Hello,

We run the arm clinic of a rehabilitation centre. People who have lost a right hand below the elbow often wait months for a prosthesis, and some then find that muscle control doesn't suit them. We want an adjustable trial arm with a powered hand, worked by muscle signals. A patient wears it for a few weeks, then it goes to the next one. We need 40 a year.

It must fit stumps of 170 to 270 mm girth. Its length needs at least 60 mm of adjustment, in steps of 5 mm or less. At its shortest it may measure no more than 420 mm from elbow hinge to fingertips. The elbow should bend freely from straight to 120 degrees. Ready to wear, with battery, it may weigh 1 kg.

The hand should look like a hand and open at least 80 mm, within 1.2 s. It should pinch with 80 N at the tips, lift 2 kg in supervised exercises, and keep its grip without using current. If it stops on somebody's fingers, a helper must be able to force it open with less than 150 N. The patient turns the hand at the wrist with the other hand, and takes it off without tools. A child hanging on it may pull with 150 N.

We already stock the electrodes (34 x 18 x 9.5 mm) and the 6.6 V, 520 mAh packs (80 x 28 x 16 mm, with a 3 mm step in each end, 8.6 mm above the underside). One pack should last 400 openings and closings. Use is indoors.

A small precision workshop will build the arms. It has plain three-axis machines and one fitter, and no money for production tooling beyond simple moulds. Parts and labour should stay under 2,000 dollars an arm.

Kind regards,
The arm clinic

## Design

**What the trial asks of the arm**

Two needs pull against each other. The arm must refit to a new patient in minutes, yet carry real loads. Two kilograms at the fingertips, 150 mm in front of the wrist, give 20 N x 0.15 m = 3.0 N m. The hand's own weight brings that to about 3.4 N m. The 150 N pull runs from the hand through wrist, shell, sleeve and rails to a cuff above the elbow.

**Fitting many stumps**

A laminated socket fits best, but it fits one person. I use an open trough instead, 57 to 67 mm across inside, which straps close from below. Five pairs of slots let the straps follow the stump. The trough is filament-printed in PETG with its layers round the arm. A nylon shell over its back carries the wrist.

For length, a telescopic tube would have to lie in line with the stump, where there is no room. Two ladder rails beside the stump do the job. Ribs at 4 mm pitch over 68 mm of travel give the steps, and a sprung pawl hooks under a rib. Each rail takes 75 N. On a rib root of 1.65 x 14 mm that is 3 MPa in shear, which printed nylon bears.

**One motor for fingers and thumb**

A second motor for the thumb would add 55 g, another driver and a good part of the budget. One motor drives index and middle finger as a unit, and a bronze link turns the thumb the opposite way. Ring and little finger ride along on a spring wire.

The motor could lie along the arm, but then bevel gears must turn the corner and be set for depth. Gearhead, motor and brake together are 52.5 mm long, so they fit across the palm, and spur gears suffice.

The tips lie 75 mm and 70 mm from their pivots, so the drive works against 145 mm in all. 80 N needs 80 x 0.145 = 11.6 N m. The gearhead's 103:1, then 14 to 56 teeth and 10 to 44, make 1,813:1. At the 2.4 A limit the motor gives 10.3 mN m, and 10.3 x 1,813 x 0.69 = 12.9 N m, or 89 N at the tips. At the rated 1.3 A it is 6.8 N m and 47 N.

**Holding on without current, letting go by force**

A self-locking worm would hold the grip, but its efficiency is below one half, and the pinch would drop to about 45 N. A spring-applied brake on the motor's rear shaft costs no efficiency. There, ahead of the gears, 15 mN m is enough.

A locked hand must still give way. The main gear drives its shaft through two greased friction linings under five nested disc springs: 2 x 0.09 x 2,125 N x 10.3 mm = 3.9 N m. That lies above the motor's 3.0 N m. Pulling the tips of fingers and thumb apart then takes 3.9 x 4.4 / 0.145 = 118 N plus friction, but the fingers alone take 229 N. The brake sees only 3.9 / 412 = 9.5 mN m, so the clutch slips first.

**Keeping small gears in line**

The motor's pinion has two ball bearings of its own, so the gearhead's shaft carries torque only. The countershaft runs in a fixed flanged bearing beside the main gear and a floating one at the far side.

Side plates and fingers are laser-cut from 7075 aluminium, 3.04 and 4.76 mm thick. This costs less than milling a chassis from solid and keeps the hand light. Their dowels have only 0.02 mm of play, less than separate drilling jigs can be trusted with. So base, plates, pinion bracket and motor seat are reamed while clamped together and stay a numbered set. The middle finger is reamed through its hardened gear segment for the same reason.

**A wrist that clicks, turns and lets go**

A bayonet would need a twist to release, but here twisting sets the hand's angle. A sprung slide therefore drops 1.2 mm deep into a groove of the plug, and lets go only when its tab is pressed. Three ball plungers in twelve holes hold the angle every 30 degrees: 3 x 22 N x 1.66 x 10 mm = 1.1 N m. A 2 kg load held 35 mm off the axis asks 0.7 N m.

The plug runs on two plain lands, 13 mm apart between their middles, which take the 3.4 N m with 260 N each. A four-way coaxial connector runs through the centre, so the hand turns without end.

**Forty a year**

Forty arms don't pay for injection tools on every plastic piece. Shell, rails, buckles, boxes and tray are sintered nylon, which needs no tool and allows hooks and undercuts. Only the soft pieces get moulds: glove, inner hand, fingertip pads, electrode pads and grommets. Glove and inner hand must stretch off their cores, which rules out stiff materials. Gears are hobbed and case-hardened, and the bearing seats are ground last; the workshop has to buy this work in.

Gearmotor with brake, bearings, plungers, coaxial connector and straps are bought. The electrodes come from the clinic's stock.

**Leads, plugs and tugs**

Two three-core ribbons from the electrodes and a two-core battery lead meet in a small box on the shell. A four-core lead goes on to the wrist. Silicone grommets under the lid take the tugs. In the hand the four plugs have two, three, four and five ways, so each has a socket of its own width. The pack sits in a tray on its own lead, off the arm.

**Assembly and service**

The fitter screws plug and ring to the hand base, adds the thumb-side plate with the motor, then fingers and thumb, countershaft and second plate. Clutch and pinion bracket go on from outside, so the clutch can be reset with only the skins and the gear guard off. Board, switch, inner hand and glove follow. On the arm, the buckles go on the sleeve first, then rails with cuff, pawls, straps, shell, wrist and box. Between patients straps, rails and electrodes are adjusted. For a thick stump a wider sleeve, still to be designed, is to go under the shell, with its own rails and cuff.

**Check against the brief**

- Girth 170 to 270 mm: missed at the thick end, the rest to be tested. The trough alone matches about 180 to 210 mm. Straps take up a thinner stump, but one of 270 mm is 270 / 3.14 = 86 mm across. It needs a second, wider sleeve with rails and cuff to match, whose cost has to be worked out.
- Length: met, 68 mm (60 asked) in steps of 4 mm (5 allowed). The shortest reach is about 390 mm (420 allowed) with the fingers at their straightest.
- Elbow to 120 degrees: missed for now. The cuff turns through 216 degrees, but its pivots lie 30 mm above the sleeve's axis, so over the whole bend the cuff slides up to 30 mm along the upper arm and moves 30 x (1 + cos 60°) = 45 mm across it. That isn't free: the rails must step down 30 mm behind the sleeve, where they clear the elbow strap, and their strength there has to be worked out. At the shortest length trough, shell and box also reach into the crook of the elbow, the trough to some 15 mm from the hinge, so they must end further forward before the bend is tested.
- Mass: not shown yet, estimated at 850 to 890 g plus a 45 g pack. That leaves 1,000 - 890 - 45 = 65 g for the catch, the cuff's strap, the stepped rails, the wider sleeve and the tray's fastening and longer lead; to be worked out and weighed with them.
- Look of a hand: met in form, with five digits and nails, but in one skin colour for everybody.
- Opening: met, about 100 mm between gloved tips (80 asked).
- Opening time: to be tested. 46 degrees at 48 degrees a second take 0.96 s unloaded. The glove may take some 4.7 of the 6.8 N m and will slow it; past 1.2 s its wall must get thinner.
- Pinch: to be tested. The calculated 89 N leave 9 N for the resistance of glove and inner hand; beyond that they must get softer.
- Grip without current: met for motor and brake, 15 mN m against the clutch's 9.5. The electronics go on drawing some 14 mA.
- Forcing open: missed if only the fingers are pulled, which takes 3.9 x 4.4 / 0.075 = 229 N, or only the thumb, which takes up to 300 N. Pulling the tips of fingers and thumb apart takes 118 N plus friction, to be tested, but a helper may not think of it. A weaker clutch would miss the pinch: 150 x 0.075 = 11.3 N m, against the 11.6 needed. The hand needs a catch, worked through the glove, that uncouples the drive; its place and its hold under load have to be worked out.
- Lifting 2 kg: fingers and wrist bear it, as 20 N x 60 mm puts 40 MPa on the index finger's drilled knuckle, the wrist's lands see 5, and 7075 yields near 500; the printed shell is to be tested. I expect the tips to sag about 6 mm.
- 150 N pull: latch and rail ribs bear it, with 150 / 20 = 8 MPa and 3 MPa; the whole chain is to be pull-tested. The cuff is open in front and may slip over a straight elbow, so it needs a strap.
- Wrist turning: met, by hand; 1.1 N m is 12 N at each edge of the palm.
- Taking the hand off: to be tested. It needs no tool, but the balls also resist a straight pull, with 3 x 22 N x 1.66 = 110 N, and the patient has one hand for tab and pull. Turned half a click first, the balls stand between the holes and only rub. If patients can't manage that, the plug's holes must become lengthwise grooves, which let it slide.
- 400 cycles: to be tested. 1.52 A for 1.92 s is 0.81 mAh a cycle, or 324 mAh of 520. The electronics' 14 mA add 112 mAh in eight hours. The pinch at 2.4 A has to be added.
- Electrodes and pack: met in size, with 82 x 29 mm for the pack and pads stretched round the electrodes. Where the pack's contacts lie is to be asked of the clinic.
- Cost: not costed; parts and labour have to be added up. One motor, laser-cut plates and tool-free plastics serve it.

Other weak spots are mine too. The glove is the hand's only seal. The battery tray has no fastening of its own and has to go in a pocket, but its lead of some 0.25 m doesn't reach one at the waist. The reamed pieces must be replaced as sets. Beyond 24 mm of extension the electrode band has to move to slots in the rails.

Four points are still missing from the model that follows, and all hold up its release:

- the helper's catch
- the lower elbow pivots, the cuff's strap, and room for the upper arm in the crook of the elbow
- a fastening and a longer lead for the battery tray
- the sleeve, rails and cuff for thick stumps

design.py (build123d, millimetres) builds the pieces and their assembly, and ends with product, the parts list, where each made piece names the folder of its shop programs. Its other words: bodies: what moves as one, the first standing still; joins: how the copies of a body hold; joints: a tree, each at 0 in the pose drawn; after: joints that move first; holds_by: the pair that keeps a setting, or hand, or load; flexible: thin and springy; stops: copies that meet at the end of a range; loops: pins that close a linkage; couples: gears, screws, belts and cables; followers: pushed along until they touch; springs: their two ends; cables: drawn only; order: each copy with the way it comes from, and how far; show: about six seconds of the product at work; stands: false if it is held, hung or bolted down; mounted: what a wall, door or bench holds; in_place: wound, tied or threaded where it sits; limbs: a latch, tab or flap that bends as part of its piece; yearly: how many are made in a year; spec: the ratings, loads, sizes and flows of such a product; turn: leaves its place by turning; aside: pushed off its place meanwhile; drives: what moves each axis; tools: tool points with their payload; unit: two parts of one bought reducer or screw; tolerances: datums, sizes and fits that matter, by piece. Part 1 of 4:

FILE: design.py
"""Adjustable below-elbow myoelectric trial prosthesis, right arm: gloved one-motor hand, click-in wrist, dorsal shell
stump sleeve, ratchet rails with elbow cuff, junction box, two electrodes and the battery tray."""
import functools
import math

from build123d import *


# X runs along the arm from the collar's front face to the elbow. Heights of the arm are given from the wrist axis.
AXIS_HEIGHT = 36
HAND_ROLL = 35  # the thumb side is raised by this angle
M3_CLEAR, M3_SINK, M2_CLEAR, M2_SINK = 3.4, 6.8, 2.4, 4.6  # clearance holes, and countersinks for ISO 10642

# ---- Hand, outer form. In the hand's own frame Y runs from the index to the little finger and Z to the back of the hand.
PALM_ROWS = [  # x, y from, y to, z from, z to, fullness
    (0, -31, 31, -26, 42, 2.1), (-9, -31, 31, -23, 39, 2.2), (-18, -30, 30, -21, 35, 2.4), (-30, -35, 38, -18, 33, 2.5),
    (-44, -47, 46, -23, 33, 2.7), (-64, -50, 43, -25, 35, 3.1), (-82, -44, 40, -9, 38, 2.8), (-98, -38, 39, 3, 40, 3)]
FINGER_ROWS = {  # y of the finger; then x, z, half width and half height from the web to the tip
    "index": (-25, [(-109, 20, 9.5, 12), (-119, 18, 9, 11), (-129, 12, 9, 10), (-139, 2, 9, 9), (-147, -8, 8.5, 8.5), (-153, -16, 7, 7)]),
    "middle": (-5.5, [(-112, 24, 9.5, 13), (-123, 25, 9, 12), (-135, 17, 9, 11), (-143, 3, 9, 9), (-146, -10, 8.5, 8.5), (-148, -22, 7.5, 7.5)]),
    "ring": (13, [(-111, 22, 9, 13), (-122, 22, 8.5, 11), (-134, 17, 8.5, 10), (-143, 5, 8, 9), (-147, -7, 8, 8), (-148, -18, 7, 7)]),
    "little": (31, [(-106, 19, 8, 11), (-115, 19, 8, 10), (-125, 18, 8, 9), (-133, 15, 7.5, 8), (-140, 10, 7.5, 7.5), (-147, 3, 6.5, 6.5)])}
THUMB_Y = -15
THUMB_ROWS = [(-72, -22, 18, 16), (-87, -29, 13, 13), (-101, -35, 11.5, 11), (-113, -40, 10.5, 10), (-125, -42, 10.5, 10.5), (-133, -45, 7, 7.5)]
COLUMNS = (-0.9, -0.64, -0.4, -0.12, 0.12, 0.4, 0.64, 0.9)  # where the net's lines run across the palm
RING = 2 * len(COLUMNS) + 2
FINGER_NAIL, THUMB_NAIL, NAIL_HEIGHT = (9, 8, 0.25), (11, 11, 0.25), 0.4  # length, width, and where it lies between a digit's last two rows
GLOVE_WALL, GLOVE_PLAY, INNER_WALL, INNER_LIP = 1.4, 0.1, 2.2, 2.8

# ---- Wrist
RING_D, RING_WIDTH, RING_GAP = 48, 8, 0.5
FLUTES, FLUTE_D, FLUTE_DEPTH, FLUTE_LENGTH = 48, 3.175, 0.5, 5.5
PLUG_D, PLUG_PLAY, PLUG_LENGTH, PLUG_FLANGE_D, PLUG_FLANGE, PILOT_D, PILOT_DEPTH = 20, 0.06, 16.5, 37.5, 3.4, 14, 3
PLUG_SCREW_R, PLUG_SCREW_ANGLES, END_PLAY = 14.3, (0, 120, 240), 0.1
LOCK_X, DETENTS, DETENT_D, DETENT_DEPTH = 8.5, 12, 3, 2.5
LATCH, LATCH_PLAY, LATCH_STROKE, LATCH_GROOVE, PLUG_RAMP = 2.28, 0.1, 1.4, (2.7, 1.3), (2.3, 1.5)  # groove and ramp: length, depth
LATCH_ENDS, LATCH_WIDTH, LATCH_CORNER, LATCH_HOLE, LATCH_TAB, LATCH_ANGLE = (-12.5, 14.2), 25.6, 5, 20.4, (29, 10), 90  # tab: reach, width
LATCH_SPRING_D, LATCH_SPRING_WIRE, LATCH_SPRING_LENGTH, LATCH_SPRING_SLOT = 2.8, 0.35, 8, (3.175, 3, 6.5)  # slot: width, depth, its end's width
COVER, COVER_D, COVER_SCREW_R, COVER_SCREW_ANGLES, COVER_THREAD = 1.9, 48.2, 19.5, (25, 155, 205, 335), 8.5
NOSE_D, NOSE, COVER_DOWEL, COVER_DOWEL_R, COVER_DOWEL_ANGLES, COVER_DOWEL_DEPTH = 27, 3.5, (2.5, 6), 20, (45, 225), 6
COVER_DOWEL_PLAY = 0.07  # the hard anodising takes 0.03 of it
PLUNGER_D, PLUNGER_LENGTH, PLUNGER_NOSE_R, BALL_D, BALL_STROKE = 6, 14, 10.05, 3.5, 1
PLUNGER_ANGLES, SOCKET_SCREW_ANGLES, SOCKET_SCREW_DEPTH = (0, 120, 240), (60, 180), 10  # from the back of the hand toward the little finger
SOCKET_D, SOCKET_RIM, SOCKET_BOSS_D, SOCKET_LENGTH, SOCKET_DEPTH, COLLAR_PLAY = 48.4, 13.5, 25, 19.5, 17, 0.15  # lengths from the collar's front
SPINE_SCREW_ANGLE, SPINE_SCREW_WAY, SPINE_INSERT, SPINE_HOLE = 315, 6.2, 6, 10  # on the cover screws' circle; way for its head, length of its insert, depth in the spine
SOCKET_RELIEF = (20.6, 11)  # the bore is this wide as far as this, past the plug's detents
COAX_D, COAX_LENGTH, COAX_PIN_D, COAX_THREAD, WIRE_BORE = 10, 18, 4, 8, 9  # the four-way plug, 8 across its corners, passes the wire bore

# ---- Hand mechanism, in the hand's frame as (x, z) and y
BASE_Z, NECK_D, NECK_LENGTH, BASE_D, BASE_FLANGE = 7.5, 44, 3.5, 49, 3
LUG_LENGTH, LUG_WIDTH, LUG_Z = 12, 8, (-4, 21)
PLATE = 3.04
RADIAL_Y, ULNAR_Y = -19.5, 13.5  # inner faces of the side plates
PLATE_SCREWS, PLATE_DOWELS, PLATE_DOWEL, DOWEL_OUT = [(-20.5, 5), (-20.5, 14)], [(-18.5, -0.5), (-24, 18)], (2.5, 8), 2.8
FINGER_PIVOT, THUMB_PIVOT = Vector(-80, 21), Vector(-63, -12)
PIVOT_D, FINGER_SHAFT_D, PIVOT_PLAY, SHAFT_BODY_D, BUSH_D, HUB_R = 5, 6, 0.04, 8, 9, 7.5
CLIP, E_CLIP = 0.7, (4, 9)  # DIN 6799: thickness, then groove and outside
FINGER_SHIM = (12, FINGER_SHAFT_D, 0.5)  # DIN 988, picked from 0.1 to 1 to take up the thickness tolerance of segment and middle finger
FINAL = {"module": 1, "pinion": 10, "wheel": 44, "shift": 0.4, "backlash": 0.06, "angle": -42}
FIRST = {"module": 0.5, "pinion": 14, "wheel": 56, "shift": 0.3, "backlash": 0.04, "angle": 33}
SEGMENT_GAPS = (-2, 6)  # the toothed arc's ends, in pitches from the line of centres
CRANK, FINGER_CRANK_ANGLE, THUMB_CRANK_ANGLE, CRANK_EYE_R = 11, -2, 151, 5.3
LINK_PIN_D, LINK_PIN_HEAD, LINK_PIN_PRESS, LINK_PIN_PLAY, LINK_EYE_R = 6, (7.6, 0.8), 0.015, 0.07, 4.7
LINK, LINK_PLAY, CLIP_PLAY, LINK_WAIST_R = 3.42, 0.35, 0.25, 3
FINGER, THUMB, SEGMENT, SIDE_PLAY, SHORT_BUSH, LONG_BUSH = 4.76, 6.35, 6.35, 0.15, 6, 12
STUD_D, STUD_BODY_D, THUMB_BUSH_D, THUMB_BUSH, THUMB_BUSH_OUT, THUMB_HUB_R, SHAFT_THREAD = 8, 10, 12, 16, 1, 8.5, 8
INDEX_BONE = [(-119, 18, 4.8), (-131, 10, 4), (-141.5, -1, 2.1), (-148, -9.5, 2.1)]  # x, z, half height
MIDDLE_BONE = [(-120, 24, 5), (-135, 16, 4.2), (-144, -2.5, 2.1), (-146.5, -13.5, 2.1)]
THUMB_BONE = [(-73, -21, 6.5), (-86, -28.5, 6), (-113, -39.7, 2.5), (-125.5, -42.3, 2.5)]
KNUCKLE, KNUCKLE_R, KNUCKLE_DOWEL, DOWEL_D, DOWEL_BOSS_R, KNUCKLE_BOSS_R, KNUCKLE_SCREW_PITCH = Vector(-15.5, -1.5), 7, Vector(-11, -1.5), 4, 3.7, 3.2, 8  # from the finger pivot
FINGER_PAD, THUMB_PAD = (8.6, 8), (10.4, 9)  # diameter, straight length
WIRE_D, WIRE_BEND, WIRE_BASE_X, WIRE_GROOVE = 2.5, 3.8, -88.5, (2.6, 2.35)
RING_WIRE, LITTLE_WIRE = [(-131, 19.5), (-143, 5), (-146.5, -11)], [(-126, 19.5), (-142, 8)]
POST_R, POST_ANGLE, PLATE_POST, POST_D, POST_SHANK, POST_HEAD_R = 9.5, 60, Vector(-44, 23.5), 2, 3, 2
SPRING_D, SPRING_WIRE = 4.5, 0.6
BEARING, MAIN_BEARING = (6, 13, 3.5, 15, 1), (8, 16, 4, 18, 0.8)  # F686 and F688A: bore, outside, width, flange and its thickness
PINION_BEARING, BRACKET_BEARING = (5, 9, 2.5), (4, 9, 2.5)  # MR95 and 618/4
BEARING_PRESS, BEARING_FLOAT = 0.005, 0.2
SHOULDER_D, MAIN_SHOULDER_D, HOB_RUN_OUT, SHAFT_FLATS, GEAR_Y, GEAR_WIDTH, GEAR_WEB = 7.6, 9.4, (8.1, 9), 6.2, -26.3, 4, 2.6  # GEAR_Y is the web's inner face
CLUTCH_D, CLUTCH_PLATE, LINING, LINING_BORE, DISC_SPRING, DISC_SPRINGS = 23, 1.9, 0.5, 18, (22.5, 11.2, 0.6, 0.8), 5  # DIN 2093 C 22.5 as fitted, nested
CLUTCH_THREAD, THREAD_RELIEF, CLUTCH_NUT, NUT_SPIGOT, NUT_HOLE_R = (6, 0.5), (5.2, 0.9), (14, 1.4), 2.8, 4.5
GUARD_WALL, GUARD_GAP, GUARD_EAR, GUARD_SCREW_R, GUARD_SCREW_ANGLES = 1, 0.5, (2.6, 2), 18.5, (100, -12)
MOTOR_D, GEARHEAD_LENGTH, MOTOR_LENGTH, MOTOR_BOSS_D, MOTOR_PCD, GEARHEAD_RATIO = 16, 21, 24.5, 8, 13, 103
MOTOR_SHAFT_D, MOTOR_SHAFT_FLAT, MOTOR_SHAFT_LENGTH, FLAT_START, ROTOR_SHAFT_D, MOTOR_SEAT, MOTOR_SEAT_R = 3, 2.5, 10, 5, 2, 1.9, 8.3
PINION_OVER, PINION_SHOULDER, PINION_SHOULDER_D, PINION_MOUTH, PINION_DEPTHS = 0.2, 0.2, (5.8, 5), (3.1, 3), (7.7, 8.8)  # mouth: diameter, depth; depths of the flat and of its chip room
BRACKET_ANGLE, BRACKET_EYE_R, BRACKET_END_R, BRACKET_EAR_R, BRACKET_DOWELS = -29, 5.7, 3.3, 2.8, [(13.5, 5.6), (13.5, -5.6)]
BRACKET_FOOT, BRACKET_CHAMFER, BRACKET_RISER, BRACKET_SCREWS = 3, 1.5, (5.7, 9), (12, 18.5)
BRAKE_LENGTH, BRAKE_DISC, LEAD_NOTCH = 7, (13.5, 1, 0.9), (3.4, 2)  # disc: diameter, thickness, distance from the motor; notch: width, height
LEAD_WINDOW, LEAD_WINDOW_SIZE = Vector(-31.5, 9), (5, 10)
BOARD = 1.0
HAND_BOARD_X, HAND_BOARD_Y, BOARD_SCREW_X, BOARD_THREAD = (-50, -17), (-19.2, 20.2), -24, 6
HAND_SOCKETS = {"wrist": (-34.6, 15.5, 90), "motor": (-45.2, 15.5, 90), "switch": (-32.3, 15.5, 90), "brake": (-44.4, 15.5, 90)}  # x, y, the way the mouth faces
UNDER_BOARD = ("switch", "brake")
SWITCH_AT, SWITCH_SIZE, BUTTON_D, BUTTON_OUT, BUTTON_TRAVEL = (-24.5, -3, 17.2), 5.8, 3, 4, 1.5
SWITCH_RIM_D, SWITCH_DISH, BUTTON_SUNK, SWITCH_FLOOR, SWITCH_PINS = 18, (15, 10), 0.5, 2, (5.4, 1.4, 4.5)  # dish: at rim and floor; slots for the pins: length, width, pitch
SEAT_PLATE, SEAT_SCREW_X, SEAT_SCREW_GRIP, SEAT_THREAD = 2.5, -18, 1.5, 5.5
GRIP_RANGE, PINCH, HORN_LAND, HORN_R = (-11, 38), -8, 3, 1.5  # from stop to stop, 100 mm open at the second; the gloved middle finger meets the thumb at PINCH, the index 2 degrees on
PLATE_NOSE_R, HORN_ROOT_R = 7, 4  # the radial plate round the finger shaft, and where its stops grow out of it
LEAD_IN, TIGHT, EASY = 0.3, 0.02, 0.02  # chamfer of seats; reamers under and over size

# ---- Shell
COLLAR_LENGTH, SHELL_WALL, SHELL_HALF_WIDTH, SHELL_LENGTH, BOND_LINE = 17.5, 3, 20, 197, 0.1
SHELL_ROWS = [(0, 26.5, 26.5, 26.5), (17, 27.3, 27.3, 27.3), (40, 30, 25, 28), (63, 33, 23, 29), (123, 34, 22, 33), (160, 34, 22, 35.5), (200, 34, 22, 38)]  # x, half width, half height, crown
SHELL_SWEEP_R, SHELL_EDGE_Z, COLLAR_RIM_R = 20, 19, 1
SHELL_SCREWS, SHELL_SCREW_GRIP = [(63, 27.6), (123, 31.4), (191, 36)], 8.5  # x and the seat of the head; from there down to the sleeve's boss
SLOT_LENGTH = 9
SPINE_WIDTH, SPINE_Z, SPINE_END, SPINE_END_WIDTH, KEEL_WIDTH, KEEL_Z, SLEEVE_BOSS_R = 37, 19.3, 128, 16, 22, 13, 4.5
BOX_X, BOX_SEAT, BOX_SLOPE, END_WALL = 156, 32, 3.8, 3.5
BOX_LENGTH, BOX_WIDTH, BOX_HEIGHT, BOX_WALL, BOX_FLOOR, LID = 48, 35, 7.2, 1.5, 1.2, 2
LID_SCREW = (-6, -10)
BOX_BOARD, BOX_BOARD_Z, BOX_SCREWS = (38, 31), 2.2, [(-14.5, -9), (4, 10)]
GROMMET_NECK, GROMMET_FLANGE, GROMMET_SLOT, GROMMET_SQUEEZE, LID_LIP = (6.5, 5), (9, 4.8, 1.8), (4.4, 1.5), 0.6, 1.2
BOX_SOCKETS = {"far": (14.6, 10.1, 0), "near": (14.6, -0.5, 0), "battery": (14.6, -10.4, 0), "wrist": (-14.6, 8, 180)}
CONTACT_PITCH, SOCKET_HEIGHT, SOCKET_BACK, SOCKET_MOUTH, PLUG_OUT = 1.5, 2, 2.8, 3.4, 2  # 1.5 mm locking wire-to-board connectors
WAYS = {"wrist": 4, "far": 3, "near": 3, "battery": 2, "motor": 2, "brake": 3, "switch": 5}  # no two plugs in the hand are alike
SPARE_WAYS = {"brake": 1, "switch": 3}  # left empty; these two leads sit in ways 1 and 2
WAY_NAMES = {2: "Two", 3: "Three", 4: "Four", 5: "Five"}

# ---- Sleeve, rails and cuff
SLEEVE_ROWS, SLEEVE_WALL, SLEEVE_RIM_R = [(57, 31, 16), (213, 36, 26)], 2.5, 0.8  # x, radius, crown
WING_ENDS, WING_Z, WAIST_Z = (90, 146), (-6, -3), 3
BEAD, BEAD_Z = 5, (4.5, 11.5, 7)  # the wall along the lower edges, and how high that reaches at the front wing, the waist and the rear wing
STRAPS = {"front": (73, 20, -22), "electrodes": (163, 25, -19), "elbow": (194, 20, -18)}  # x, width, and how low it hangs when drawn up
SPARE_SLOTS = [(105, 20), (131, 20)]  # x and width of further places for a strap
STRAP, STRAP_BAR, STRAP_SLOT, STRAP_PLAY, RAIL_SLOT_X = 1.2, 6, 2.4, 2, 17
RAIL_Y, RAIL_Z, RAIL_FRONT, RAIL_HEIGHT, RAIL, RIB_PITCH, RIB_DEPTH, TRAVEL = 32, 20, 67, 17, 4, 4, 1.5, 68
RIB_LEAN, RAIL_SET, RAIL_SET_X = (0.55, 0.9), 6, (34, 62)  # lean of a gap's two flanks; the rail steps out to the elbow's width
BUCKLE_X, BUCKLE_LENGTH, BUCKLE_HEIGHT, BUCKLE_BASE, BUCKLE_DEPTH, SLIDE_PLAY = 149, 28, 24, 3, 11, 0.3
STOP_PIN, BUCKLE_NOSE, BUCKLE_CHAMFER, PAWL_SPRING_WIRE = (4, 6), 2.5, 2.5, 0.4
BUCKLE_SCREWS, BRIDGE_X, BRIDGE_TOP = (4, 13.5), 17.5, 6  # from the buckle's front, and outward from the rail's inner face
BUCKLE_KEY, SADDLE_Z, SADDLE_CHEEK = (7, 5), (11.5, 24.5, 29), 8.5  # key: height, depth; the saddle's foot, its top and that of its cheeks
PAWL_PIN, PAWL_PIN_D, PAWL_WIDTH, PAWL_LIFT, PAWL_SPRING_X, PAWL_SPRING_D, PAWL_SPRING_SEATS = (11, 7.7), 3, 14, 14, 22, 4, (5.3, 11.3)
PAWL_TOOTH_PLAY = 0.4  # behind the tooth, in a gap of the rail
CUFF_X, CUFF_TILT, CUFF_RANGE, CUFF_HEIGHT, CUFF_WALL, CUFF_RIM_R = 227, 16, (-136, 80.5), 24, 3, 1
CUFF_TOP, CUFF_BOTTOM, CUFF_FLARE_X = (56, 45, 17), (43, 38, 14), 14  # reach behind the pivot, half width, corner radius
CUFF_PIN_D, CUFF_HEAD_D, CUFF_HEAD, FRICTION_WASHER, SHIM = 5.9, 14, 2.6, 1.6, 0.5
CUFF_NUT, NUT_SUNK, SPRING_WELL, HEAD_PILOT = (12, 1.2), 0.3, (13, 0.9), 0.9  # the nut lies under the cuff's inner face, the spring in a well of the rail
CUFF_SPRING, SPANNER_HOLE, SPANNER_R = (12.5, 6.2, 0.5, 0.6), 1.5, 4.3  # DIN 2093 B 12.5 as fitted

ELECTRODE, CONTACT_OUT, GAIN_AT = (34, 18, 9.5), 0.4, (6, -4)
SENSE_CONTACT, REFERENCE_CONTACT, SENSE_X, DIMPLE = (5, 8), (5.5, 13), 13, (2.5, 0.3)
PAD_RIM, PAD_STEP, PAD_COLLAR, PAD_RIM_THICK, PAD_THICK, PAD_GRIP = (72, 45), (54, 32), (44, 26, 0.7), 2, 7.5, 0.5
NEAR_PAD, FAR_PAD = (10, -174, 12), (137, -194, 31)  # x, y, angle
TRAY, TRAY_AT, TRAY_RIM, TRAY_BOW = (99, 35, 13), (-36, -100.5, 29), 4, 3
PACK, PACK_STEP = (80, 28, 16), (3, 8.6)  # slim 6.6 V prosthesis pack; the step in each of its ends: length, height over its underside
PACK_PLAY, PACK_X, TRAY_FLOOR, TRAY_LEAD_Z = (2, 1), -46.5, 1.5, 3
TRAY_PANEL, TRAY_NOTCH = (70, 18, 0.4), (41, 7, 1.6)  # panel in the floor; notch in each side: x, length, depth
TRAY_LEDGE, TRAY_TONGUE, TONGUE_SLIT, CATCH_PLAY = (1.2, 16), (2.8, 6), (1.5, 0.8), 0.4  # reach, width
CONTACT_Y, CONTACT_Z, CONTACT_WALL, CONTACT_D, CONTACT_LENGTH, CONTACT_FLANGE = 7, 7, 4.5, 3, 7, (4, 0.6)
CONTACT_PIN_D, CONTACT_PIN_OUT, CONTACT_STROKE = 2, 3, 3  # the pack presses each pin in by 1

# ---- Places that follow from the sizes
UP = (Align.CENTER, Align.CENTER, Align.MIN)
DOWN = (Align.CENTER, Align.CENTER, Align.MAX)


def polar(r, angle):
    return Vector(r * math.cos(math.radians(angle)), r * math.sin(math.radians(angle)))


def heading(span):
    return math.degrees(math.atan2(span.Y, span.X))


def centres(stage):
    return polar(stage["module"] * (stage["pinion"] + stage["wheel"]) / 2, stage["angle"])


def tip_radius(stage, gear):
    return stage["module"] * (stage[gear] / 2 + 1 + stage["shift"] * (1 if gear == "pinion" else -1))


COUNTERSHAFT = FINGER_PIVOT + centres(FINAL)
MOTOR = COUNTERSHAFT + centres(FIRST)
MOTOR_SCREWS = [MOTOR + polar(MOTOR_PCD / 2, FIRST["angle"] + a) for a in (0, 120, 240)]
FINGER_CRANK, THUMB_CRANK = polar(CRANK, FINGER_CRANK_ANGLE), polar(CRANK, THUMB_CRANK_ANGLE)
LINK_SPAN = THUMB_PIVOT + THUMB_CRANK - FINGER_PIVOT - FINGER_CRANK
KNUCKLE_SCREWS = [KNUCKLE + Vector(0, side * KNUCKLE_SCREW_PITCH / 2) for side in (1, -1)]
BASE_X = -RING_GAP - RING_WIDTH
FLANGE_X = BASE_X - NECK_LENGTH - BASE_FLANGE
RADIAL_OUT, ULNAR_OUT = RADIAL_Y - PLATE, ULNAR_Y + PLATE
# Each of these is the piece's face toward the little finger.
INDEX_Y = RADIAL_OUT - SIDE_PLAY
THUMB_FACE_Y = RADIAL_Y + END_PLAY + THUMB_BUSH_OUT + THUMB
LINK_Y = THUMB_FACE_Y + LINK_PLAY + LINK
MIDDLE_Y = LINK_Y + LINK_PLAY + FINGER
SEGMENT_Y = MIDDLE_Y + SEGMENT
WIRE_Y = FINGER_ROWS["ring"][0]
HOLDER, CLAMP_Y = WIRE_Y - WIRE_D / 2 + WIRE_GROOVE[1] - SEGMENT_Y, WIRE_Y + WIRE_D / 2 + PLATE
BLOCK = MIDDLE_Y - FINGER - INDEX_Y
SPRING_Y = (SEGMENT_Y + ULNAR_Y) / 2
SPRING_SPAN = PLATE_POST - FINGER_PIVOT - polar(POST_R, POST_ANGLE)
SPRING_LENGTH = SPRING_SPAN.length - 2 * POST_HEAD_R
SHOULDER_Y = (RADIAL_Y + MAIN_BEARING[4], ULNAR_Y - BEARING[4] - BEARING_FLOAT)
HUB_Y = SHOULDER_Y[0] - MAIN_BEARING[2]
SPRING_STACK = DISC_SPRING[3] + (DISC_SPRINGS - 1) * DISC_SPRING[2]
CLUTCH_STACK = GEAR_WEB + LINING + CLUTCH_PLATE + SPRING_STACK  # from the inner face of the main gear's web to the nut
FLATS_START = SHOULDER_Y[1] - HUB_Y + 0.2
HUB_BORE, HUB_RELIEF, PINION_BORE = (MAIN_BEARING[0] + 0.1, SHAFT_FLATS + 0.05), 0.3, (MOTOR_SHAFT_D + 0.05, MOTOR_SHAFT_FLAT + 0.05)
GEAR_BORE, GEAR_RECESS, RECESS_R = MAIN_BEARING[0] + 0.04, CLUTCH_D + 1, 0.4
GUARD_SCREWS = [COUNTERSHAFT + polar(GUARD_SCREW_R, a) for a in GUARD_SCREW_ANGLES]
GEARHEAD_Y, PINION_Y = RADIAL_Y + MOTOR_SEAT, RADIAL_OUT + PINION_BEARING[2]
MOTOR_END_Y = GEARHEAD_Y + GEARHEAD_LENGTH + MOTOR_LENGTH
PINION_TEETH = (PINION_Y - GEAR_Y + GEAR_WEB - GEAR_WIDTH - PINION_OVER, PINION_Y - GEAR_Y + GEAR_WEB + PINION_OVER)  # from the pinion's inner end
BRACKET_HEIGHT = PINION_TEETH[1] + PINION_SHOULDER + BRACKET_BEARING[2] - PINION_BEARING[2]
DOWEL_SPOTS = [MOTOR + Vector(spot).rotate(Axis.Z, BRACKET_ANGLE) for spot in BRACKET_DOWELS]
DOWEL_BORE = PLATE_DOWEL[0] - TIGHT
CRANK_GRIP, LINK_ROOM = SEGMENT + FINGER, LINK_PLAY + LINK + CLIP_PLAY
BOARD_SCREWS = [(BOARD_SCREW_X, RADIAL_Y + LUG_WIDTH / 2), (BOARD_SCREW_X, ULNAR_Y - LUG_WIDTH / 2)]
SEAT_SCREWS = [(SEAT_SCREW_X, y) for _, y in BOARD_SCREWS]
BALL_R = (PLUG_D - PLUG_PLAY) / 2 + math.sqrt(BALL_D ** 2 - DETENT_D ** 2) / 2 + 0.02  # the ball's centre, seated in a detent
STOP_PIN_X, CONTACT_X = -TRAVEL - BUCKLE_NOSE - STOP_PIN[0] / 2, PACK_X + PACK[0] + PACK_PLAY[0]
CUFF_Y = RAIL_Y + RAIL_SET - FRICTION_WASHER  # 66.8 between the cuff's arms, and the rails spring some 5 a side
NUT_SEAT, HEAD_SEAT = NUT_SUNK + CUFF_NUT[1] - FRICTION_WASHER - CUFF_WALL, RAIL - SPRING_WELL[1] + SHIM + CUFF_SPRING[3]  # outward from the rail's inner face
LATCH_POCKET, LATCH_SPRING_X = LATCH + 2 * LATCH_PLAY, COVER + LATCH_PLAY + LATCH_SPRING_D / 2
SPINE_SCREW = polar(COVER_SCREW_R, SPINE_SCREW_ANGLE)


# ---- Outlines
def outline(circles, inside=6):
    """The face inside a line that runs anticlockwise round circles (x, y, r); where it turns inward it gets the inside radius."""
    spots, radii = [Vector(*tuple(c)[:2]) for c in circles], [tuple(c)[2] for c in circles]
    outward = []
    for k in range(len(circles)):
        span = spots[k] - spots[k - 1]
        outward.append(span.normalized().rotate(Axis.Z, -math.degrees(math.acos((radii[k - 1] - radii[k]) / span.length))))
    arcs = []
    for spot, r, a, b in zip(spots, radii, outward, outward[1:] + outward[:1]):
        turn = math.degrees(math.atan2(a.cross(b).Z, a.dot(b)))
        if -120 < turn < 0 and len(circles) > 2:
            spot, r = spot + (a + b) * ((r + inside) / (1 + a.dot(b))), -inside
        else:
            turn %= 360
        arcs.append([spot + way * r for way in (a, a.rotate(Axis.Z, turn / 2), b)])
    return Face(Wire([e for k, arc in enumerate(arcs) for e in (Edge.make_line(arcs[k - 1][2], arc[0]), Edge.make_three_point_arc(*arc))]))


def disc(spot, r):
    return (spot.X, spot.Y, r)


def gear_face(stage, gear):
    """Involute teeth of 20 degrees, one of them on +X."""
    m, teeth, shift, pressure = stage["module"], stage[gear], stage["shift"] * (1 if gear == "pinion" else -1), math.radians(20)
    base, tip = m * teeth / 2 * math.cos(pressure), tip_radius(stage, gear)
    root, involute = tip - 2.25 * m, lambda a: math.tan(a) - a
    half = (math.pi / 2 + 2 * shift * math.tan(pressure) - stage["backlash"] / m) / teeth + involute(pressure)
    flank = [(r, math.degrees(half - involute(math.acos(min(base / r, 1))))) for k in range(6) for r in [max(base, root) + (tip - max(base, root)) * (k / 5) ** 1.5]]
    edges, pitch, foot = [], 360 / teeth, flank[0][1]
    for a in (k * pitch for k in range(teeth)):
        edges += [Edge.make_spline([polar(r, a + side * h) for r, h in flank]) for side in (-1, 1)]
        edges += [Edge.make_line(polar(root, a + side * foot), polar(base, a + side * foot)) for side in (-1, 1) if base > root]
        edges.append(Edge.make_three_point_arc(*(polar(tip, a + side * flank[-1][1]) for side in (-1, 0, 1))))
        edges.append(Edge.make_three_point_arc(polar(root, a + foot), polar(root, a + pitch / 2), polar(root, a + pitch - foot)))
    face = Face(Wire.combine(edges)[0])
    return face if face.normal_at().Z > 0 else -face


def flats(d, across, both=True):
    """A round hole or shaft with one flat or two."""
    with BuildSketch() as section:
        Circle(d / 2)
        with Locations((0, 0 if both else (across - d) / 2)):
            Rectangle(d + 1, across, mode=Mode.INTERSECT)
    return section.sketch


def turned(*profile):
    """The section (r, z) that a round piece is revolved from."""
    return Plane.XZ * Face(Wire.make_polygon([Vector(r, z) for r, z in profile]))


def ring(outer, bore, height, broken=0):
    with BuildPart() as part:
        Cylinder(outer / 2, height, align=UP)
        Hole(bore / 2)
        if broken:
            chamfer(part.edges().filter_by(GeomType.CIRCLE), broken)
    return part.part


# ---- The hand's skin: a net of quadrilaterals through the rows, smoothed to one closed surface
def digit_rings(y, rows, count, lead):
    """Rings of count points round a digit's middle line, which comes from lead."""
    line, full, rings = [lead] + [Vector(x, y, z) for x, z, _, _ in rows], 3 / (2 + math.cos(math.tau / count)), []
    for k, (_, _, wide, high) in enumerate(rows, 1):
        along = (line[min(k + 1, len(rows))] - line[k - 1]).normalized()
        spots = [polar(full, 360 * i / count) for i in range(count)]
        rings.append([line[k] + Vector(along.Z * s.Y * high, -s.X * wide, -along.X * s.Y * high) for s in spots])
    return rings


@functools.cache
def hand_net():
    points, faces = [], []

    def loop(spots):
        points.extend(spots)
        return list(range(len(points) - len(spots), len(points)))

    def bridge(*loops):
        for a, b in zip(loops, loops[1:]):
            faces.extend((a[k - 1], a[k], b[k], b[k - 1]) for k in range(len(a)))

    def cap(rim, crown=Vector()):
        half = len(rim) // 2
        mids = [rim[0], *loop([(points[rim[k]] + points[rim[-k]]) / 2 + crown for k in range(2, half - 1)]), rim[half]]
        for k in range(half - 2):
            faces.extend([(mids[k], rim[k + 1], rim[k + 2], mids[k + 1]), (mids[k + 1], rim[-k - 2], rim[-k - 1], mids[k])])

    palm, full = [], 3 / (2 + math.cos(math.tau / RING))
    for x, y0, y1, z0, z1, n in PALM_ROWS:
        back = [(c, (1 - abs(c) ** n) ** (1 / n)) for c in COLUMNS]
        spots = [(-1, 0), *back, (1, 0), *((c, -rise) for c, rise in back[::-1])]
        palm.append(loop([Vector(x, (y0 + y1 + a * (y1 - y0) * full) / 2, (z0 + z1 + b * (z1 - z0) * full) / 2) for a, b in spots]))
    roots = []
    for y, rows in FINGER_ROWS.values():
        rings = digit_rings(y, rows, 6, Vector(PALM_ROWS[-1][0], y, rows[0][1]))
        for k in (0, 3):  # the webs between the fingers
            rings[0][k] = Vector(rings[0][k].X + 1, y + (rings[0][k].Y - y) * 0.75, rings[0][k].Z)
        loops = [loop(r) for r in rings]
        bridge(*loops)
        cap(loops[-1])
        roots.append(loops[0])
    bridge(*palm, [roots[0][0], *(r[k] for r in roots for k in (1, 2)), roots[-1][3], *(r[k] for r in roots[::-1] for k in (4, 5))])
    for a, b in zip(roots, roots[1:]):
        faces.extend([(a[3], a[2], b[1], b[0]), (a[4], a[3], b[0], b[5])])
    ball = [[palm[row][k] for k in (0, -1, -2, -3, -4)] for row in (4, 5, 6)]  # the thumb grows from these four by two faces
    faces[:] = [f for f in faces if not set(f) <= {i for row in ball for i in row}]
    for row in ball:
        points[row[-1]] += Vector(0, 5, 0)
    thumb = [loop(r) for r in digit_rings(THUMB_Y, THUMB_ROWS, 12, Vector(-62, THUMB_Y, -6))]
    bridge([ball[1][0], *ball[2], ball[1][4], *ball[0][::-1]], *thumb)
    cap(thumb[-1], Vector(-3, 0, -1))
    return points, faces


def smooth(points, faces):
    """For each point of a net its place on the surface, and the Bezier points beside that, in each face and on each edge."""
    around, inner, along = {}, {}, {}
    for f in faces:
        for i in f:
            around.setdefault(i, []).append(f)
    for f in faces:
        for k, i in enumerate(f):
            n = len(around[i])
            inner[f, i] = (points[i] * n + (points[f[k - 1]] + points[f[k - 3]]) * 2 + points[f[k - 2]]) / (n + 5)
            for j in (f[k - 1], f[k - 3]):
                along[i, j] = along.get((i, j), Vector()) + inner[f, i] / 2
    return {i: sum((inner[f, i] for f in fs), Vector()) / len(fs) for i, fs in around.items()}, inner, along


def normals(faces, corner, along):
    total = {}
    for f in faces:
        for k, i in enumerate(f):
            total[i] = total.get(i, Vector()) + (along[i, f[k - 3]] - corner[i]).cross(along[i, f[k - 1]] - corner[i])
    return {i: v.normalized() for i, v in total.items() if i >= RING}


@functools.cache
def hand_inward():
    """How each point of the net moves when the surface goes 1 mm inward."""
    points, faces = hand_net()
    corner, _, along = smooth(points, faces)
    normal = normals(faces, corner, along)
    inward = moves = [-normal.get(max(i, RING + i % RING), Vector()) for i in range(len(points))]
    for _ in range(2):
        reached = smooth(moves, faces)[0]
        moves = [v + inward[i] - reached[i] if i in reached and i >= 2 * RING else v for i, v in enumerate(moves)]
    return [Vector(0, v.Y, v.Z) if i < 3 * RING else v for i, v in enumerate(moves)]


def hand_surface(depth, short=0):
    """The faces that lie depth under the glove's outside and end short of its cuff, and their edge at the wrist."""
    points, faces = hand_net()
    moved = [p + v * depth - Vector(short * (i < 3 * RING), 0, 0) for i, (p, v) in enumerate(zip(points, hand_inward()))]
    corner, inner, along = smooth(moved, faces)
    normal = normals(faces, corner, along)
    along = {(i, j): p - normal[i] * (p - corner[i]).dot(normal[i]) for (i, j), p in along.items() if i >= RING}
    patches = [Face.make_bezier_surface([[corner[a], along[a, d], along[d, a], corner[d]], [along[a, b], inner[f, a], inner[f, d], along[d, c]],
                                         [along[b, a], inner[f, b], inner[f, c], along[c, d]], [corner[b], along[b, c], along[c, b], corner[c]]])
               for f in faces if min(f) >= RING for a, b, c, d in [f]]
    rim = [(RING + (k - 1) % RING, RING + k) for k in range(RING)]
    return patches, Wire([Edge.make_bezier(corner[a], along[a, b], along[b, a], corner[b]) for a, b in rim])


def sewn(faces):
    solid = Solid(Shell(faces))
    return solid if solid.volume > 0 else Solid(solid.wrapped.Reversed())


def filled(depth, short=0):
    faces, edge = hand_surface(depth, short)
    return sewn([*faces, Face(edge)])


@functools.cache
def nails():
    """A plate on the back of each digit's end, half sunk in the glove's wall."""
    prisms = []
    for y, rows, (length, width, share), side in [*((*finger, FINGER_NAIL, 1) for finger in FINGER_ROWS.values()), (THUMB_Y, THUMB_ROWS, THUMB_NAIL, -1)]:
        before, end = (Vector(x, y, z) for x, z, _, _ in rows[-2:])
        along = (end - before).normalized()
        back = Plane(before + (end - before) * share, x_dir=along, z_dir=Vector(along.Z, 0, -along.X) * side)
        prisms.append(extrude(back * RectangleRounded(length, width, 0.4 * width), 15).solid())
    return ((filled(-NAIL_HEIGHT) & Compound(prisms)) - filled(GLOVE_WALL / 2)).solids()


def make_glove():
    """Silicone glove in one piece, with moulded nails; its cuff flares toward the wrist ring."""
    (outside, edge), (inside, inner_edge), plates = hand_surface(0), hand_surface(GLOVE_WALL), nails()
    with BuildPart() as glove:
        add(sewn([*outside, *inside, Face(edge, [inner_edge])]))
        add(plates)
    return glove.part


def make_inner_hand():
    """Soft shell that gives the hand its shape; its lip sits in the neck of the hand base."""
    depth = GLOVE_WALL + GLOVE_PLAY
    (outside, edge), (inside, inner_edge) = hand_surface(depth), hand_surface(depth + INNER_WALL, INNER_LIP)
    necks = [Wire.make_circle(NECK_D / 2, Plane.YZ.offset(PALM_ROWS[1][0] - x)).translate((0, 0, BASE_Z)) for x in (0, INNER_LIP)]
    with BuildPart() as shell:
        add(sewn([*outside, *inside, Face(edge, necks[:1]), Face(inner_edge, necks[1:]), Face.extrude(necks[0].edge(), (-INNER_LIP, 0, 0))]))
    return shell.part


# ---- Wrist. Round pieces lie along Z, which points to the fingers; X points to the back of the hand.
def ring_profile():
    r, recess = RING_D / 2, NOSE + PLUG_FLANGE - RING_GAP + END_PLAY
    return [(r - 0.5, 0), (r, 0.5), (r, RING_WIDTH - 0.5), (r - 0.5, RING_WIDTH), (PILOT_D / 2, RING_WIDTH),
            (PILOT_D / 2, recess + 0.4), (PILOT_D / 2 + 0.4, recess), (PLUG_FLANGE_D / 2 + 0.2, recess), (PLUG_FLANGE_D / 2 + 0.2, 0)]


def make_wrist_ring():
    """Amber grip ring with a fluted edge."""
    r = RING_D / 2
    with BuildPart() as part:
        revolve(turned(*ring_profile()), Axis.Z)
        with Locations((0, 0, RING_WIDTH)):
            with PolarLocations(r - FLUTE_DEPTH + FLUTE_D / 2, FLUTES):
                Cylinder(FLUTE_D / 2, FLUTE_LENGTH, align=DOWN, mode=Mode.SUBTRACT)
        with Locations(*(polar(PLUG_SCREW_R, a) for a in PLUG_SCREW_ANGLES)):
            Hole(M3_CLEAR / 2)
    return part.part


def plug_profile():
    r, pilot, flange, (wide, deep) = (PLUG_D - PLUG_PLAY) / 2, PILOT_D / 2 - 0.02, NOSE + PLUG_FLANGE, LATCH_GROOVE
    end, top, groove = -PLUG_LENGTH - END_PLAY, RING_GAP + RING_WIDTH + PILOT_DEPTH - END_PLAY, -COVER - LATCH_POCKET / 2 - END_PLAY
    return [(COAX_D / 2 + 0.4, end), (r - PLUG_RAMP[1], end), (r, end + PLUG_RAMP[0]), (r, groove - wide / 2), (r - deep, groove - wide / 2),
            (r - deep, groove + wide / 2), (r, groove + wide / 2), (r, NOSE), (PLUG_FLANGE_D / 2, NOSE), (PLUG_FLANGE_D / 2, flange - LEAD_IN), (PLUG_FLANGE_D / 2 - LEAD_IN, flange),
            (pilot, flange), (pilot, top - 0.5), (pilot - 0.5, top), (WIRE_BORE / 2, top), (WIRE_BORE / 2, end + COAX_LENGTH), (COAX_D / 2, end + COAX_LENGTH), (COAX_D / 2, end + 0.4)]


def make_wrist_plug():
    """The hand's spigot: its ramp pushes latch and balls aside, the latch drops into its square groove, and twelve holes set the angle with 1.1 N m.
    It runs on two plain lands, in the cover's nose and at the socket's far end, which span 17 and take 3.4 N m with 260 N each."""
    with BuildPart() as part:
        revolve(turned(*plug_profile()), Axis.Z)
        for k in range(DETENTS):
            way = polar(1, 360 * k / DETENTS)
            with Locations(Plane(way * (PLUG_D / 2 - DETENT_DEPTH) - Vector(0, 0, LOCK_X + END_PLAY), z_dir=way)):
                Cylinder(DETENT_D / 2, 2 * DETENT_DEPTH, align=UP, mode=Mode.SUBTRACT)
        with Locations(Plane.XY.offset(NOSE).reverse()):
            with Locations(*(polar(PLUG_SCREW_R, a) for a in PLUG_SCREW_ANGLES)):
                CounterSinkHole(M3_CLEAR / 2, M3_SINK / 2, counter_sink_angle=90)
    return part.part


def socket_profile():
    r, boss, (wide, land) = SOCKET_D / 2, SOCKET_BOSS_D / 2, SOCKET_RELIEF
    return [(r - 0.3, -COVER), (r, -COVER - 0.3), (r, 0.6 - SOCKET_RIM), (r - 0.6, -SOCKET_RIM), (boss, -SOCKET_RIM), (boss, 0.5 - SOCKET_LENGTH), (boss - 0.5, -SOCKET_LENGTH),
            (COAX_THREAD / 2, -SOCKET_LENGTH), (COAX_THREAD / 2, -SOCKET_DEPTH), (PLUG_D / 2, -SOCKET_DEPTH), (PLUG_D / 2, -land - LEAD_IN), (wide / 2, -land), (wide / 2, -COVER)]


def latch_frame(play=0, stroke=0):
    """The latch without its tab and hole; with play and stroke, its pocket. X points to the tab."""
    back, front = LATCH_ENDS[0] - stroke, LATCH_ENDS[1]
    with BuildSketch() as plan:
        with Locations(((back + front) / 2, 0)):
            RectangleRounded(front - back, LATCH_WIDTH + 2 * play, LATCH_CORNER)
    return plan.sketch.face()


def make_wrist_socket():
    """Ring that carries the latch, the ball plungers and the coaxial plug. Two screws hold it in the collar, and a third draws its top against the spine.
    With the hand off, it draws out for setting the plungers."""
    r, (wide, deep, end), seat = SOCKET_D / 2, LATCH_SPRING_SLOT, LATCH_ENDS[0] - LATCH_SPRING_LENGTH
    front = Plane((0, 0, -COVER), x_dir=polar(1, LATCH_ANGLE), z_dir=(0, 0, 1))
    with BuildPart() as part:
        revolve(turned(*socket_profile()), Axis.Z)
        with BuildSketch(front):
            add(latch_frame(2 * LATCH_PLAY, LATCH_STROKE))
            Rectangle(LATCH_TAB[0], LATCH_TAB[1] + 4 * LATCH_PLAY, align=(Align.MIN, Align.CENTER))
        extrude(amount=-LATCH_POCKET, mode=Mode.SUBTRACT)
        with BuildSketch(front):  # for the spring, with a flat seat at its end
            Rectangle(-seat - wide / 2, wide, align=(Align.MAX, Align.CENTER))
            with Locations((seat + wide / 2, 0)):
                SlotOverall(end, wide, rotation=90)
        extrude(amount=-deep, mode=Mode.SUBTRACT)
        with Locations(*(polar(COVER_SCREW_R, a) - Vector(0, 0, COVER) for a in COVER_SCREW_ANGLES)):
            Cylinder(1, COVER_THREAD, align=DOWN, mode=Mode.SUBTRACT)
        with Locations(*(polar(COVER_DOWEL_R, a) - Vector(0, 0, COVER) for a in COVER_DOWEL_ANGLES)):  # the anodising makes them 0.025 tight
            Cylinder(COVER_DOWEL[0] / 2, COVER_DOWEL_DEPTH, align=DOWN, mode=Mode.SUBTRACT)
        with Locations(SPINE_SCREW):
            Hole(M3_CLEAR / 2)
        for angle, d, depth in [*((a, PLUNGER_D, r - PLUG_D / 2 + 1) for a in PLUNGER_ANGLES), *((a, 3, SOCKET_SCREW_DEPTH) for a in SOCKET_SCREW_ANGLES)]:
            with Locations(Plane(polar(r, angle) - Vector(0, 0, LOCK_X), z_dir=polar(1, angle))):
                Cylinder(d / 2, depth, align=DOWN, mode=Mode.SUBTRACT)
    return part.part


def latch_outline():
    with BuildSketch() as plan:
        add(latch_frame())
        RectangleRounded(*LATCH_TAB, 2.5, align=(Align.MIN, Align.CENTER))
        with Locations((LATCH_STROKE, 0)):
            Circle(LATCH_HOLE / 2, mode=Mode.SUBTRACT)
    return plan.sketch.face()


def make_wrist_latch():
    """Slide whose hole stands 1.2 deep in the plug's groove, so that no pull frees the hand; pressing its tab centres the hole."""
    return flat_piece(latch_outline(), LATCH, [])


def make_latch_spring():
    """Compression spring behind the latch; its coils are drawn as a tube."""
    return ring(LATCH_SPRING_D, LATCH_SPRING_D - 2 * LATCH_SPRING_WIRE, LATCH_SPRING_LENGTH)


COVER_SEATS = [(polar(COVER_DOWEL_R, a), COVER_DOWEL[0] + COVER_DOWEL_PLAY) for a in COVER_DOWEL_ANGLES]


def cover_profile():
    bore, nose, top = PLUG_D / 2, NOSE_D / 2, COVER + NOSE
    return [(nose - LEAD_IN, top), (nose, top - LEAD_IN), (nose, COVER), (COVER_D / 2, COVER), (COVER_D / 2, 0), (bore, 0), (bore, top - 0.5), (bore + 0.5, top)]


def make_wrist_cover():
    """Shuts the latch in and takes the pull on the hand. Its nose reaches into the amber ring and is the plug's front bearing; two dowels set it in line with the socket."""
    with BuildPart() as part:
        revolve(turned(*cover_profile()), Axis.Z)
        with Locations(*(polar(COVER_SCREW_R, a) + Vector(0, 0, COVER) for a in COVER_SCREW_ANGLES)):
            CounterSinkHole(M2_CLEAR / 2, M2_SINK / 2, counter_sink_angle=90)
        with Locations(SPINE_SCREW):
            Hole(SPINE_SCREW_WAY / 2)
        for spot, d in COVER_SEATS:
            with Locations(Plane(spot, z_dir=(0, 0, -1))):
                CounterSinkHole(d / 2, d / 2 + LEAD_IN, counter_sink_angle=90)
    return part.part


def make_plunger_body():
    with BuildPart() as part:
        Cylinder(PLUNGER_D / 2, PLUNGER_LENGTH, align=UP)
        chamfer(part.edges().filter_by(GeomType.CIRCLE), 0.5)
        Cylinder(BALL_D / 2 - 0.1, 0.2, align=UP, mode=Mode.SUBTRACT)  # rolled in, keeps the ball
        with Locations((0, 0, 0.2)):
            Cylinder(BALL_D / 2 + 0.05, 0.6 * PLUNGER_LENGTH, align=UP, mode=Mode.SUBTRACT)
        with Locations((0, 0, PLUNGER_LENGTH)):
            Box(PLUNGER_D, 1, 1.2, align=DOWN, mode=Mode.SUBTRACT)
    return part.part


def make_plunger_ball():
    with BuildPart() as part:
        Sphere(BALL_D / 2)
    return part.part


def make_coaxial_socket():
    with BuildPart() as part:
        Cylinder(COAX_D / 2 - 0.02, COAX_LENGTH, align=UP)
        Cylinder(WIRE_BORE / 2 - 0.1, PLUG_LENGTH - FLANGE_X + 0.5, align=UP)  # sleeve that guards the leads
        Cylinder(COAX_PIN_D / 2 + 0.05, COAX_LENGTH - 4, align=UP, mode=Mode.SUBTRACT)
    return part.part


def make_coaxial_plug():
    wall = SOCKET_LENGTH - SOCKET_DEPTH
    with BuildPart() as part:
        with BuildSketch():
            RegularPolygon(5.5, 6, major_radius=False)
        extrude(amount=-2.5)
        Cylinder(COAX_THREAD / 2, wall, align=UP)
        Cylinder(COAX_PIN_D / 2, wall + COAX_LENGTH - 5, align=UP)
        fillet(part.edges().sort_by(Axis.Z)[-1], 1.5)
    return part.part


# ---- Hand mechanism. Flat pieces lie in XY, which is the hand's (x, z); their Z points to the thumb side.
def lug_faces():
    return [Pos(sum(LUG_Z) / 2, y) * RectangleRounded(LUG_Z[1] - LUG_Z[0], LUG_WIDTH, 0.8, mode=Mode.PRIVATE).face() for _, y in BOARD_SCREWS]

def make_hand_base():
    """Base plate with a neck for the inner hand's lip and two lugs for the side plates."""
    with BuildPart() as part:
        with Locations((BASE_Z, 0)):
            Cylinder(NECK_D / 2, NECK_LENGTH, align=UP)
        with Locations((BASE_Z, 0, NECK_LENGTH)):
            Cylinder(BASE_D / 2, BASE_FLANGE, align=UP)
        with BuildSketch(Plane.XY.offset(NECK_LENGTH + BASE_FLANGE)):
            add(lug_faces())
        extrude(amount=LUG_LENGTH)
        Cylinder(PILOT_D / 2, PILOT_DEPTH + 0.2, align=UP, mode=Mode.SUBTRACT)
        Cone(PILOT_D / 2 + LEAD_IN, PILOT_D / 2, LEAD_IN, align=UP, mode=Mode.SUBTRACT)
        Hole(WIRE_BORE / 2)
        with Locations(*(polar(PLUG_SCREW_R, a) for a in PLUG_SCREW_ANGLES)):
            Hole(1.5)
        with Locations(*(Plane((z, 0, BASE_X - x), z_dir=(0, 1, 0)) for x, z in PLATE_SCREWS)):
            Hole(1.5)
        with Locations(*(Plane((z, 0, BASE_X - x), z_dir=(0, 1, 0)) for x, z in PLATE_DOWELS)):
            Hole(DOWEL_BORE / 2)
        with Locations(*(Plane((LUG_Z[0], y, BASE_X - x), z_dir=(1, 0, 0)) for x, y in BOARD_SCREWS)):
            Cylinder(1, BOARD_THREAD, align=UP, mode=Mode.SUBTRACT)
        with Locations(*(Plane((LUG_Z[1], y, BASE_X - x), z_dir=(1, 0, 0)) for x, y in SEAT_SCREWS)):
            Cylinder(1, SEAT_THREAD, align=DOWN, mode=Mode.SUBTRACT)
    return part.part


def flat_piece(face, thick, holes, seats=()):
    """Holes and seats are (place, diameter); a seat is reamed and has a lead-in on both faces."""
    with BuildPart() as part:
        extrude(face, thick, dir=(0, 0, 1))
        for spot, d in holes:
            with Locations(spot):
                Hole(d / 2)
        for spot, d in seats:
            with Locations(Plane(spot + Vector(0, 0, thick)), Plane(spot, z_dir=(0, 0, -1))):
                CounterSinkHole(d / 2, d / 2 + LEAD_IN, counter_sink_angle=90)
    return part.part


def horn(side, grip):
    """A stop on the radial plate's nose: the knuckle block's upper or lower flank lands flat on it at that angle of the grip, with 185 MPa when the clutch slips."""
    span = KNUCKLE + Vector(0, side * KNUCKLE_SCREW_PITCH / 2) - KNUCKLE_DOWEL
    outward = span.normalized().rotate(Axis.Z, -side * math.degrees(math.acos((DOWEL_BOSS_R - KNUCKLE_BOSS_R) / span.length)))
    along, start = outward.rotate(Axis.Z, side * 90), KNUCKLE_DOWEL + outward * (DOWEL_BOSS_R + HORN_R + 0.02)
    spots = [start + along * HORN_LAND, start - along * 3, start - along * 4 + outward * 12]
    return outline([disc(FINGER_PIVOT + spot.rotate(Axis.Z, -grip), HORN_R) for spot in spots[::side]])


PLATE_HEEL = [(*PLATE_DOWELS[0], 3.4), (FLANGE_X - 2.1, 19, 2)]


def radial_outline():
    with BuildSketch() as plan:
        add(outline([*PLATE_HEEL, disc(MOTOR, 10), disc(FINGER_PIVOT, PLATE_NOSE_R), disc(THUMB_PIVOT, 7), (-46, -2, 2)]))
        add([horn(1, GRIP_RANGE[1]), horn(-1, GRIP_RANGE[0])])
        offset(amount=HORN_ROOT_R)  # out and back again, which rounds the stops' roots
        offset(amount=-HORN_ROOT_R)
    return plan.sketch.face()


def motor_way(gap):
    """The way for the motor's can, with a notch that lets its leads by."""
    with BuildSketch() as plan:
        Circle(MOTOR_D / 2 + gap)
        RectangleRounded(LEAD_NOTCH[0], MOTOR_D / 2 + LEAD_NOTCH[1], 0.8, align=(Align.CENTER, Align.MAX))
    return plan.sketch.face().translate(MOTOR)


def ulnar_outline():
    with BuildSketch() as plan:
        add(outline([*PLATE_HEEL, disc(PLATE_POST, 3.5), disc(FINGER_PIVOT, 6.5), disc(THUMB_PIVOT, 4.6), (-52, 1.5, 2), (-29, 1.5, 2)], 4))
        add(motor_way(0.1), mode=Mode.SUBTRACT)
        with Locations(LEAD_WINDOW):  # the leads of wrist and switch pass here, with their plugs on
            RectangleRounded(*LEAD_WINDOW_SIZE, 2, mode=Mode.SUBTRACT)
    return plan.sketch.face()


# The dowel holes of hand base, side plates, motor seat and pinion bracket are reamed with these five clamped together, and they stay a set.
LUG_DOWEL_SEATS, BRACKET_DOWEL_SEATS = [(Vector(s), PLATE_DOWEL[0] + EASY) for s in PLATE_DOWELS], [(s, DOWEL_BORE) for s in DOWEL_SPOTS]
FRAME_SEATS = [(THUMB_PIVOT, PIVOT_D), *LUG_DOWEL_SEATS]
BRACKET_THREADS, GUARD_THREADS = [(MOTOR + polar(r, BRACKET_ANGLE), 3) for r in BRACKET_SCREWS], [(s, 2) for s in GUARD_SCREWS]
RADIAL_HOLES = [(s, 2.2) for s in MOTOR_SCREWS]
RADIAL_SEATS = [(FINGER_PIVOT, FINGER_SHAFT_D), *FRAME_SEATS, (COUNTERSHAFT, MAIN_BEARING[1] + EASY), (MOTOR, PINION_BEARING[1] + EASY), *BRACKET_DOWEL_SEATS]
ULNAR_SEATS = [(FINGER_PIVOT, PIVOT_D), *FRAME_SEATS, (COUNTERSHAFT, BEARING[1] + EASY), (PLATE_POST, POST_D)]


def side_plate(face, holes, seats, outer_face):
    with BuildPart() as part:
        add(flat_piece(face, PLATE, holes, seats))
        with Locations(*(Plane((x, z, PLATE * (outer_face > 0)), z_dir=(0, 0, outer_face)) for x, z in PLATE_SCREWS)):
            CounterSinkHole(M3_CLEAR / 2, M3_SINK / 2, counter_sink_angle=90)
    return part.part


def make_radial_plate():
    return side_plate(radial_outline(), RADIAL_HOLES + BRACKET_THREADS + GUARD_THREADS, RADIAL_SEATS, 1)


def make_ulnar_plate():
    return side_plate(ulnar_outline(), [], ULNAR_SEATS, -1)


def bone(rows, pivot):
    """The circles of a digit, out along its upper side and home along its lower side."""
    circles = [(x - pivot.X, z - pivot.Y, r) for x, z, r in rows]
    return circles + circles[-2::-1]


def finger_outline(rows, *tail):
    knuckle = disc(KNUCKLE, KNUCKLE_R)
    return outline([*tail, (0, 0, HUB_R), knuckle, *bone(rows, FINGER_PIVOT), knuckle, *[(0, 0, HUB_R)] * len(tail)])


def thumb_outline():
    return outline([(0, 0, THUMB_HUB_R), disc(THUMB_CRANK, CRANK_EYE_R), *bone(THUMB_BONE, THUMB_PIVOT)], 4)


def block_outline():
    return outline([disc(KNUCKLE_DOWEL, DOWEL_BOSS_R), *(disc(s, KNUCKLE_BOSS_R) for s in KNUCKLE_SCREWS)])


KNUCKLE_HOLES, KNUCKLE_THREADS = [(s, M3_CLEAR) for s in KNUCKLE_SCREWS], [(s, 3) for s in KNUCKLE_SCREWS]
BUSH_SEAT, DOWEL_SEAT = (Vector(), BUSH_D), (KNUCKLE_DOWEL, DOWEL_D + EASY)
MIDDLE_SEATS, THUMB_SEATS = [BUSH_SEAT, DOWEL_SEAT, (FINGER_CRANK, LINK_PIN_D)], [(Vector(), THUMB_BUSH_D), (THUMB_CRANK, LINK_PIN_D)]
SEGMENT_SEATS = [BUSH_SEAT, (KNUCKLE_DOWEL, DOWEL_D - TIGHT), (FINGER_CRANK, LINK_PIN_D), (polar(POST_R, POST_ANGLE), POST_D)]


def middle_outline():
    """Its tail is the crank of the thumb's link."""
    return finger_outline(MIDDLE_BONE, disc(FINGER_CRANK, CRANK_EYE_R))


def clamp_outline():
    return outline([disc(s, 4) for s in KNUCKLE_SCREWS])


def make_index_finger():
    return flat_piece(finger_outline(INDEX_BONE), FINGER, KNUCKLE_THREADS, [BUSH_SEAT, DOWEL_SEAT])


def make_middle_finger():
    """The long bush fills its seat, and the crank pin ties its tail to the segment. Its three seats are reamed through the segment's, and the two stay a pair."""
    return flat_piece(middle_outline(), FINGER, KNUCKLE_HOLES, MIDDLE_SEATS)


def make_thumb():
    return flat_piece(thumb_outline(), THUMB, [], THUMB_SEATS)


def make_knuckle_block():
    """Joins the two fingers in front of the radial plate's nose."""
    return flat_piece(block_outline(), BLOCK, KNUCKLE_HOLES, [DOWEL_SEAT])


def make_wire_holder():
    with BuildPart() as part:
        add(flat_piece(block_outline(), HOLDER, KNUCKLE_HOLES))
        with Locations(KNUCKLE + Vector(0, 0, HOLDER)):
            Box(30, WIRE_GROOVE[0], WIRE_GROOVE[1], align=DOWN, mode=Mode.SUBTRACT)
    return part.part


def make_wire_clamp():
    return flat_piece(clamp_outline(), PLATE, KNUCKLE_HOLES)


def wire_points():
    """From the ring finger's tip over the knuckles to the little finger's tip, in the hand's frame."""
    base = (WIRE_BASE_X, (FINGER_PIVOT + KNUCKLE).Y)
    return [Vector(x, WIRE_Y, z) for x, z in [*RING_WIRE[::-1], base]] + [Vector(x, FINGER_ROWS["little"][0], z) for x, z in [base, *LITTLE_WIRE]]


def make_finger_wire():
    """Frame of spring-hard wire that takes the ring and little finger along; it springs back from 40 N at a tip."""
    with BuildPart() as part:
        with BuildLine() as path:
            FilletPolyline(*wire_points(), radius=WIRE_BEND)
        with BuildSketch(Plane(wire_points()[0], z_dir=wire_points()[1] - wire_points()[0])):
            Circle(WIRE_D / 2)
        sweep(path=path.line)
    return part.part


def tip_pad(size, thick, half):
    """Rubber cap on a digit's end; its origin is the middle of its open end, and Z points to the tip."""
    d, length = size
    with BuildPart() as part:
        Cylinder(d / 2, length + d / 2, align=UP)
        fillet(part.edges().sort_by(Axis.Z)[-1], d / 2 - 0.6)
        with BuildSketch():
            Rectangle(2 * half, thick)
        extrude(amount=length, mode=Mode.SUBTRACT)
        with Locations((0, 0, length)):
            Cylinder(half, thick, rotation=(90, 0, 0), mode=Mode.SUBTRACT)
    return part.part


def make_finger_pad():
    return tip_pad(FINGER_PAD, FINGER, INDEX_BONE[-1][2])


def make_thumb_pad():
    return tip_pad(THUMB_PAD, THUMB, THUMB_BONE[-1][2])
